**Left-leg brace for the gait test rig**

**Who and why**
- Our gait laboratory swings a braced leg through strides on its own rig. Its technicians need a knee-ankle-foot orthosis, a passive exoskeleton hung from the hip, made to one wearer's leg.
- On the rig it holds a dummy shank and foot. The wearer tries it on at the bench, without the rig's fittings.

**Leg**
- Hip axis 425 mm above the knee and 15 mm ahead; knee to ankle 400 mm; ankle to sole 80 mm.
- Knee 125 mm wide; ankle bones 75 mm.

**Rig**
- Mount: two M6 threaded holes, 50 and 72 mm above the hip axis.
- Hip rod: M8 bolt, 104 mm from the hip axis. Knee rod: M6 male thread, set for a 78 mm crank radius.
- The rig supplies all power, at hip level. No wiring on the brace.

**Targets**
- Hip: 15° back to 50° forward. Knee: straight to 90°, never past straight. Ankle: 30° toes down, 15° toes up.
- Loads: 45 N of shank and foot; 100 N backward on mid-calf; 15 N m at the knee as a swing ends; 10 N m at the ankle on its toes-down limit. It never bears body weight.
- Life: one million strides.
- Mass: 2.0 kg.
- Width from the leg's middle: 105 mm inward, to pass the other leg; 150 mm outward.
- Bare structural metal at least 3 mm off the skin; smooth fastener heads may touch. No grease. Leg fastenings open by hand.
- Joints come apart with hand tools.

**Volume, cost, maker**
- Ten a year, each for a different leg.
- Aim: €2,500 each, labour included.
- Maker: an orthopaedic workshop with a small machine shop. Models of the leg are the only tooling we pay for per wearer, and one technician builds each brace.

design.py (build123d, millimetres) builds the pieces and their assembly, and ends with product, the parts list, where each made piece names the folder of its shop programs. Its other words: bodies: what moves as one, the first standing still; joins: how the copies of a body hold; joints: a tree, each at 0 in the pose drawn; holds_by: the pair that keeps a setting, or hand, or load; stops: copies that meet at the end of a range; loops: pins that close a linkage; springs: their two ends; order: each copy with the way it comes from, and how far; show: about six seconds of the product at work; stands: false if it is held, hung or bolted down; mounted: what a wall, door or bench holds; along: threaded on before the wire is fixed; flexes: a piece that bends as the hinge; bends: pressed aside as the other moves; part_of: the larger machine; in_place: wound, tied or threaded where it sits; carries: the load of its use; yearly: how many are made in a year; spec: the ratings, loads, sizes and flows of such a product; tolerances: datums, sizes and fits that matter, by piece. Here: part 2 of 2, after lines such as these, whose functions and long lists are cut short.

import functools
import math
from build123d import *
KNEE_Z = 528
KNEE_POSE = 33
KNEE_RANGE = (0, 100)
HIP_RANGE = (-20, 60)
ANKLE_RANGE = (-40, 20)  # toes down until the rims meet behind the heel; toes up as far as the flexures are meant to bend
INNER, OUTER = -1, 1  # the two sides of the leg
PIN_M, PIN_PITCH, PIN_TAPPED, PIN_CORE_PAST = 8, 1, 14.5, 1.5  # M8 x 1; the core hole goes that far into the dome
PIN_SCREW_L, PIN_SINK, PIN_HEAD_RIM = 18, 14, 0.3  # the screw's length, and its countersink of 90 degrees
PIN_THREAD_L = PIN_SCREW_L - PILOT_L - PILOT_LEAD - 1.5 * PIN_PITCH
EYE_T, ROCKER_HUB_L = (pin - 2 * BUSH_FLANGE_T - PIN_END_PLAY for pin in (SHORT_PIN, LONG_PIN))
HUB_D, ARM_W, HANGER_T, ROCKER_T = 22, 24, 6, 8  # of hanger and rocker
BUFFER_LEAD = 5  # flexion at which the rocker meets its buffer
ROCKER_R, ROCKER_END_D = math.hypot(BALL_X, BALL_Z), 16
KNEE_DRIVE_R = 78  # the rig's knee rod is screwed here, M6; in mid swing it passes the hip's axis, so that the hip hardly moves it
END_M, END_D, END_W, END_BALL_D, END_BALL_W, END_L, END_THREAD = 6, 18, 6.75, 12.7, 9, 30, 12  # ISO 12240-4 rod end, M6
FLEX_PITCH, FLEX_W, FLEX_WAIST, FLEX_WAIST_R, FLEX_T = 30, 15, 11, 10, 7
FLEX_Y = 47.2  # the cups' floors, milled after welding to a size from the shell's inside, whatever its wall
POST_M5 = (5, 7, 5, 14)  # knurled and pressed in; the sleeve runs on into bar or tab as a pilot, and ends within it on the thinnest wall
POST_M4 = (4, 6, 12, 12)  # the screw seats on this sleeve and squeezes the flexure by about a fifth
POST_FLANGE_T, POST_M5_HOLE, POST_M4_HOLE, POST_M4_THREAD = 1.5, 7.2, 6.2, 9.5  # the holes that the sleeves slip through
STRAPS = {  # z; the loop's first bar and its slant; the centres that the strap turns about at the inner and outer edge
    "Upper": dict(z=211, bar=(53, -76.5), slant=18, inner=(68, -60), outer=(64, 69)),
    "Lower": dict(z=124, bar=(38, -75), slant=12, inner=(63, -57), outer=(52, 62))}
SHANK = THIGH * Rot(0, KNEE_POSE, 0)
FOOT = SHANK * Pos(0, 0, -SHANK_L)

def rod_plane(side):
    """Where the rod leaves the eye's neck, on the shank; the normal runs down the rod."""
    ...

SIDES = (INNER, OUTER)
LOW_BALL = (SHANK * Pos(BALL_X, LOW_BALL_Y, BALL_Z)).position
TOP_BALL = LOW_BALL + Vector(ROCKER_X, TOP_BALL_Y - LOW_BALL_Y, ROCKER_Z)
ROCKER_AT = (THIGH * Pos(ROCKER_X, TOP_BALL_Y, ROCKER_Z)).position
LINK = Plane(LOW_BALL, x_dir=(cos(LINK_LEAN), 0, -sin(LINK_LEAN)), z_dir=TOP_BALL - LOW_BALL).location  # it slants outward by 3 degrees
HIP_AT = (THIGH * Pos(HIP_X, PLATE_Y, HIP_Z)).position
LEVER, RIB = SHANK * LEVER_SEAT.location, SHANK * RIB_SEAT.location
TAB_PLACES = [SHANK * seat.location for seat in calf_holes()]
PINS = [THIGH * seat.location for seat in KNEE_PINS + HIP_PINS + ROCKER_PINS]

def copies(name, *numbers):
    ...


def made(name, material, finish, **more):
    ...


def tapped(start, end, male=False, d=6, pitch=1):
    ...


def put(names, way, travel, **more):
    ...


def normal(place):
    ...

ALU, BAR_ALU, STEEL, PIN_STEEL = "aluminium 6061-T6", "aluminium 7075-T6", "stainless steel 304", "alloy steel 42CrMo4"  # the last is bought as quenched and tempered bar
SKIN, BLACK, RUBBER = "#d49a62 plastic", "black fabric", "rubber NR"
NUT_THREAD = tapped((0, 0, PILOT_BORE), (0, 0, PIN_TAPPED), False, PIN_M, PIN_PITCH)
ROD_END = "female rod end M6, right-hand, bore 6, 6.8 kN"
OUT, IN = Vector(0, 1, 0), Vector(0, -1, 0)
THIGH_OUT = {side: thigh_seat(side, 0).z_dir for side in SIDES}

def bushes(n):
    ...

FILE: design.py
def side_bar(n, *drive):
    """One side bar, welded in a jig, then its bushes."""
    tabs = [f"Wide tab-{n + 1}", *copies("Narrow tab", 2 * n + 1, 2 * n + 2)]
    return [{"put": [f"Knee eye-{n + 1}"]}, put(f"Shank rod-{n + 1}", normal(SHANK * rod_plane(SIDES[n]).location), 14), *drive,
            *[put(name, -place.x_axis.direction, 10) for name, place in zip(tabs, TAB_PLACES[3 * n:])], *bushes(n)]


def pivot(n, nut):
    """The barrel goes in from one side, its screw from the other."""
    return [put(nut, normal(PINS[n]), 40), put(f"Pivot screw-{n + 1}", -normal(PINS[n]), 22)]


product = {
    "name": "Knee-ankle-foot orthosis exoskeleton",
    "yearly": 10,
    "pieces": {
        **made("Thigh shell", "PP", SKIN), **made("Calf shell", "PP", SKIN), **made("Foot shell", "PP", SKIN),
        **made("Inner calf cup", "PP", SKIN), **made("Outer calf cup", "PP", SKIN), **made("Inner foot cup", "PP", SKIN), **made("Outer foot cup", "PP", SKIN),
        **made("Footbed", "foam", "#38383a rubber"),
        **made("Inner upright", BAR_ALU, "#8d9093 aluminium"), **made("Outer upright", BAR_ALU, "#8d9093 aluminium"), **made("Hip plate", BAR_ALU, "#8d9093 aluminium"),
        **made("Hip hanger", ALU, "#8d9093 aluminium"), **made("Knee rocker", ALU, "#8d9093 aluminium", threads=[tapped((x, 0, ROCKER_T - ROCKER_HUB_L), (x, 0, -ROCKER_HUB_L)) for x in (KNEE_DRIVE_R, ROCKER_R)]),
        **made("Knee eye", STEEL, "stainless steel"), **made("Shank rod", STEEL, "stainless steel"), **made("Rod rib", STEEL, "stainless steel"),
        **made("Wide tab", STEEL, "#5c5e5c stainless steel"), **made("Narrow tab", STEEL, "#5c5e5c stainless steel"),
        **made("Knee lever", STEEL, "#75644c stainless steel"), **made("Ball spacer", STEEL, "stainless steel"), **made("Push rod", ALU, "#7c7f82 aluminium"),
        **made("Pivot screw", PIN_STEEL, "zinc steel", threads=[tapped((0, 0, PIN_THREAD_L - PIN_SCREW_L), (0, 0, -PIN_SCREW_L), True, PIN_M, PIN_PITCH)]),
        **made("Pivot nut", PIN_STEEL, "zinc steel", threads=[NUT_THREAD]), **made("Long pivot nut", PIN_STEEL, "zinc steel", threads=[NUT_THREAD]),
        **made("Hip buffer", RUBBER, "black rubber"), **made("Knee buffer", RUBBER, "black rubber"),
        **made("Upper loop tab", "fabric", BLACK), **made("Lower loop tab", "fabric", BLACK), **made("Upper strap", "fabric", BLACK), **made("Lower strap", "fabric", BLACK),
        "Hook tape": {"bought": "sew-on hook tape 25 x 80, nylon", "material": "fabric", "finish": BLACK, "grams": 0.7},
        "Strap loop": {"bought": "rectangular strap loop 30 mm, acetal", "material": "acetal (POM)", "finish": "white plastic", "grams": 1.7},
        "Ankle flexure": {"bought": "orthotic ankle flexure joint, urethane with cord core, 30 mm centres", "material": "TPU", "finish": "#d5d5d0 plastic", "grams": 4.3},
        "Rod end": {"bought": ROD_END, "material": "zinc steel", "finish": "#55585a steel", "grams": 19.6, "threads": [tapped((0, 0, -END_L), (0, 0, END_THREAD - END_L))]},
        "Rod end ball": {"bought": ROD_END, "material": "bearing steel", "finish": "chrome", "grams": 5.4},
        "Bush": {"bought": "flanged composite bush 12 x 14 x 7, flange 20", "material": "mild steel strip with sintered bronze and PTFE lining", "finish": "tin-plated steel", "grams": 3.35},
        "Shell nut": {"bought": "knurled press-in insert nut M5 x 5, flat head 14, tapped through, stainless", "material": STEEL, "finish": "#6a6a66 stainless steel", "grams": 2.3,
                      "threads": [tapped((0, 0, POST_M5[2]), (0, 0, -POST_FLANGE_T), d=5, pitch=0.8)]},
        "Ankle nut": {"bought": "sleeve nut M4 x 12, flat head 12, hexagon socket 3, steel", "material": "mild steel S235", "finish": "zinc steel", "grams": 3.1,
                      "threads": [tapped((0, 0, -POST_M4[2]), (0, 0, POST_M4_THREAD - POST_M4[2]), d=4, pitch=0.7)]},
        "Strap washer": {"bought": "large or penny washer ISO7093 M5, 15 x 1, black zinc steel", "material": "mild steel", "finish": "blackened steel", "grams": 1.21},
        # Every screw that has no lock nut is set with removable thread lock. Each shell screw ends 2 mm within its nut, and 0.4 mm if it is at its longest and the wall at its thinnest.
        "Upright screw": {"bought": "ISO7380 M5x8", "finish": "stainless steel"}, "Tab screw": {"bought": "ISO7380 M5x6", "finish": "stainless steel"},
        "Ankle screw": {"bought": "button head screw with collar M4 x 6, ISO 7380-2, stainless", "material": STEEL, "finish": "stainless steel", "grams": 1.3,
                        "threads": [tapped((0, 0, 0), (0, 0, -6), True, 4, 0.7)]},
        "Long screw": {"bought": "ISO7380 M5x12", "finish": "blackened steel"}, "Strap screw": {"bought": "ISO7380 M5x10", "finish": "blackened steel"},
        "Plate bolt": {"bought": "ISO10642 M5x20", "finish": "blackened steel"}, "Dowel": {"bought": "ISO2338 5x10", "finish": "stainless steel"},
        "Rod end screw": {"bought": "ISO7380 M6x20", "finish": "blackened steel"},
        "Lock nut": {"bought": "ISO7040 M5"}, "Jam nut": {"bought": "ISO4035 M6"},
    },
    "bodies": {
        "hanger": ["Hip hanger-1", *copies("Bush", 5, 6)],
        "thigh": ["Thigh shell-1", "Inner upright-1", "Outer upright-1", "Hip plate-1", "Hip buffer-1", "Knee buffer-1",
                  *copies("Plate bolt", 1, 2), *copies("Lock nut", 1, 2), *copies("Dowel", 1, 2),
                  *copies("Pivot screw", *range(1, 7)), *copies("Pivot nut", 1, 2, 3, 4), *copies("Long pivot nut", 1, 2), *copies("Shell nut", *range(1, 11)),
                  *copies("Upright screw", *range(1, 7)), *copies("Long screw", 1, 2), *copies("Strap screw", 1, 2), *copies("Strap washer", 1, 2, 3, 4),
                  *copies("Strap loop", 1, 2), *copies("Hook tape", 1, 2), "Upper loop tab-1", "Lower loop tab-1", "Upper strap-1", "Lower strap-1"],
        "shank": ["Calf shell-1", "Inner calf cup-1", "Outer calf cup-1", *copies("Knee eye", 1, 2), *copies("Shank rod", 1, 2), *copies("Wide tab", 1, 2), *copies("Narrow tab", 1, 2, 3, 4),
                  "Knee lever-1", "Rod rib-1", "Ball spacer-1", "Rod end screw-1", "Rod end ball-1", *copies("Bush", 1, 2, 3, 4), *copies("Shell nut", *range(11, 17)),
                  *copies("Tab screw", *range(1, 7)), *copies("Ankle flexure", 1, 2), *copies("Ankle nut", 1, 2), *copies("Ankle screw", 1, 2)],
        "foot": ["Foot shell-1", "Inner foot cup-1", "Outer foot cup-1", "Footbed-1", *copies("Ankle nut", 3, 4), *copies("Ankle screw", 3, 4)],
        "push rod": ["Push rod-1", *copies("Rod end", 1, 2), *copies("Jam nut", 1, 2)],
        "rocker": ["Knee rocker-1", "Ball spacer-2", "Rod end screw-2", "Rod end ball-2", *copies("Bush", 7, 8)],
    },
    "joins": [
        # TIG fillets, laid before the bushes and the shell are near, their toes dressed smooth on the outer rod; their beads are not drawn
        *[[f"Shank rod-{n}", f"Knee eye-{n}", "weld"] for n in (1, 2)], ["Knee lever-1", "Shank rod-2", "weld"], ["Rod rib-1", "Shank rod-2", "weld"],
        *[[f"Wide tab-{n}", f"Shank rod-{n}", "weld"] for n in (1, 2)],
        *[[f"Narrow tab-{n + 1}", rail, "weld"] for n, rail in enumerate(("Shank rod-1", "Shank rod-1", "Rod rib-1", "Shank rod-2"))],
        *[[f"{side} {part.lower()} cup-1", f"{part} shell-1", "weld"] for part in ("Calf", "Foot") for side in ("Inner", "Outer")],  # hot-plate welds
        *[[f"Bush-{2 * n + k}", hub, "press"] for n, hub in enumerate(("Knee eye-1", "Knee eye-2", "Hip hanger-1", "Knee rocker-1")) for k in (1, 2)],
        *[[f"Shell nut-{n}", "Thigh shell-1" if n < 11 else "Calf shell-1", "press"] for n in range(1, 17)],
        *[[dowel, bar, "press"] for dowel in copies("Dowel", 1, 2) for bar in ("Outer upright-1", "Hip plate-1")],
        *[[f"Hook tape-{n + 1}", f"{name} strap-1", "sew"] for n, name in enumerate(STRAPS)],
        ["Footbed-1", "Foot shell-1", "glue"],  # contact adhesive on the scuffed and primed shell; the pad is only ever pressed
    ],
    "joints": [
        # Hip and knee swing free. The rig sets them by two rods, one on the hip plate and one on the rocker; let go, the brace hangs plumb. The rig is left out
        {"name": "hip", "type": "hinge", "on": "hanger", "moves": "thigh", "at": list(HIP_AT), "axis": [0, -1, 0], "range": list(HIP_RANGE), "holds_by": "load"},
        {"name": "knee", "type": "hinge", "on": "thigh", "moves": "shank", "at": [0, 0, KNEE_Z], "axis": [0, 1, 0], "range": [a - KNEE_POSE for a in KNEE_RANGE], "holds_by": "load"},
        {"name": "ankle", "type": "hinge", "on": "shank", "moves": "foot", "at": list(FOOT.position), "axis": [0, -1, 0], "range": list(ANKLE_RANGE), "flexes": "Ankle flexure-1"},
        {"name": "push rod", "type": "ball", "on": "shank", "moves": "push rod", "at": list(LOW_BALL), "axis": [0, 1, 0], "range": [-10, 10]},  # until the rod end meets its screw's head
        {"name": "rocker", "type": "hinge", "on": "thigh", "moves": "rocker", "at": list(ROCKER_AT), "axis": [0, 1, 0]},
    ],
    "springs": [{"copy": "Ankle flexure-2", "from": ["shank", list((FOOT * Pos(0, FLEX_Y + FLEX_T / 2, FLEX_PITCH / 2)).position)],
                 "to": ["foot", list((FOOT * Pos(0, FLEX_Y + FLEX_T / 2, -FLEX_PITCH / 2)).position)]}],
    "loops": [{"between": ["push rod", "rocker"], "type": "ball", "at": list(TOP_BALL)}],
    "bends": [["Knee buffer-1", "Knee rocker-1"]],
    "stops": [
        *[{"joint": "knee", "at": a - KNEE_POSE, "between": ["Inner upright-1", "Knee eye-1"]} for a in KNEE_RANGE],  # the outer eye meets its upright at the same angles
        *[{"joint": "hip", "at": a, "between": ["Hip buffer-1", "Hip hanger-1"]} for a in HIP_RANGE],
        {"joint": "ankle", "at": ANKLE_RANGE[0], "between": ["Calf shell-1", "Foot shell-1"]},
    ],
    "order": [
        {"group": "inner side bar", "steps": side_bar(0)},
        {"group": "outer side bar", "steps": side_bar(1, put("Rod rib-1", RIB.y_axis.direction, 10), put("Knee lever-1", -LEVER.x_axis.direction, 10))},
        *[{"group": f"{part} with cups", "steps": [{"put": [f"{part.title()} shell-1"]}, put(f"Inner {part} cup-1", IN, 10), put(f"Outer {part} cup-1", OUT, 10)]} for part in ("calf", "foot")],
        {"group": "lower leg", "steps": [
            {"put": ["@calf with cups"]}, put("@inner side bar", IN, 30), put("@outer side bar", OUT, 30),
            *[{"put": [f"Shell nut-{n + 11}"], "path": [list(normal(place) * -10), [0, -0.7 * place.position.Y, 0], list(SHANK.x_axis.direction * 120)]} for n, place in enumerate(TAB_PLACES)],
            *[put(f"Tab screw-{n + 1}", normal(place), 12) for n, place in enumerate(TAB_PLACES)],
            put("@foot with cups", -normal(FOOT), 30), put("Footbed-1", normal(FOOT), 60),
            *[{"put": copies("Ankle nut", n, n + 2), "path": [list(way * 25), list(SHANK.x_axis.direction * 120)]} for n, way in ((1, OUT), (2, IN))],
            put("Ankle flexure-1", IN, 12), put("Ankle flexure-2", OUT, 12),
            put(copies("Ankle screw", 1, 3), IN, 14), put(copies("Ankle screw", 2, 4), OUT, 14)]},
        {"group": "outer upright", "steps": [
            {"put": ["Outer upright-1"]}, put("Hip plate-1", OUT, 12), put(copies("Plate bolt", 1, 2), -THIGH_OUT[OUTER], 24),
            put(copies("Lock nut", 1, 2), THIGH_OUT[OUTER], 14), put(copies("Dowel", 1, 2), -THIGH_OUT[OUTER], 14)]},
        {"group": "hanger", "steps": [{"put": ["Hip hanger-1"]}, *bushes(2)]},
        {"group": "push rod", "steps": [
            {"put": ["Push rod-1"]}, put("Jam nut-1", -normal(LINK), 20), put("Jam nut-2", normal(LINK), 20),
            put(["Rod end-1", "Rod end ball-1"], -normal(LINK), 14), put(["Rod end-2", "Rod end ball-2"], normal(LINK), 14)]},
        {"group": "linkage", "steps": [
            {"put": ["Knee rocker-1"]}, *bushes(3), put("Ball spacer-2", IN, 10), put("@push rod", IN, 20), put("Rod end screw-2", IN, 24)]},
        *[{"group": f"{name} loop", "steps": [{"put": [f"{name} loop tab-1"]}, {"put": [f"Strap loop-{n + 1}"], "along": f"{name} loop tab-1"}]} for n, name in enumerate(STRAPS)],
        *[{"group": f"{name} band", "steps": [{"put": [f"{name} strap-1"]}, put(f"Hook tape-{n + 1}", (0, 0, 1), 30)]} for n, name in enumerate(STRAPS)],
        {"put": ["Thigh shell-1"]},
        put(copies("Shell nut", *range(1, 6)), -THIGH_OUT[INNER], 10), put(copies("Shell nut", *range(6, 11)), -THIGH_OUT[OUTER], 10),
        put("Inner upright-1", THIGH_OUT[INNER], 20), put(copies("Upright screw", 1, 2, 3), THIGH_OUT[INNER], 14),
        put("@outer upright", THIGH_OUT[OUTER], 20), put(copies("Upright screw", 4, 5, 6), THIGH_OUT[OUTER], 14),
        put("@lower leg", -normal(SHANK), 60), *pivot(0, "Pivot nut-1"), *pivot(1, "Pivot nut-2"),
        put("Hip buffer-1", IN, 10), *pivot(3, "Pivot nut-4"), put("Knee buffer-1", OUT, 10), *pivot(5, "Long pivot nut-2"),
        put("@hanger", IN, 20), *pivot(2, "Pivot nut-3"),
        put("Ball spacer-1", OUT, 10), put("@linkage", OUT, 40), *pivot(4, "Long pivot nut-1"), put("Rod end screw-1", OUT, 24),
        *[put(f"@{name} loop", IN, 20) for name in STRAPS], put(copies("Strap washer", 1, 2), THIGH_OUT[INNER], 5), put(copies("Long screw", 1, 2), THIGH_OUT[INNER], 18),
        *[{"put": [f"@{name} band"], "in_place": "threaded"} for name in STRAPS],
        put(copies("Strap washer", 3, 4), THIGH_OUT[OUTER], 5), put(copies("Strap screw", 1, 2), THIGH_OUT[OUTER], 16),
    ],
    "show": [
        {"move": {"hip": 0, "knee": BUFFER_LEAD - KNEE_POSE, "ankle": 5}, "seconds": 0.9},
        {"move": {"hip": -12, "knee": 14 - KNEE_POSE, "ankle": 15}, "seconds": 0.8},
        {"move": {"hip": 0, "knee": 50 - KNEE_POSE, "ankle": -15}, "seconds": 0.9},
        {"move": {"hip": 28, "knee": 65 - KNEE_POSE, "ankle": 0}, "seconds": 0.9},
        {"move": {"hip": 42, "knee": 10 - KNEE_POSE, "ankle": 5}, "seconds": 1},
        {"move": {"hip": 10, "knee": 12 - KNEE_POSE, "ankle": -8}, "seconds": 0.8},
        {"move": {"hip": 0, "knee": 0, "ankle": 0}, "seconds": 0.8},
    ],
    "part_of": "gait test rig",
    "stands": False,
    "mounted": ["Hip hanger-1"],  # for the bench only: it stands where a wearer's hip would be, and comes off with its buffer for wearing
    "carries": [{"on": ["Foot shell-1"], "newtons": 45}],  # shank and foot of a 75 kg wearer, or a dummy leg, in swing; with no lock, the side bars bear no body weight
    "spec": {
        "grams": 2000,
        "loads": [{"on": "Calf shell-1", "newtons": 100, "way": list(-SHANK.x_axis.direction)}, {"joint": "knee", "newton_metres": 15},  # the calf's push; the end of the swing
                  {"joint": "ankle", "newton_metres": 10}]},  # a heel strike, on the toes-down stop
    "tolerances": {"together": [["Outer upright", "Hip plate"]]},  # the dowels' holes
}
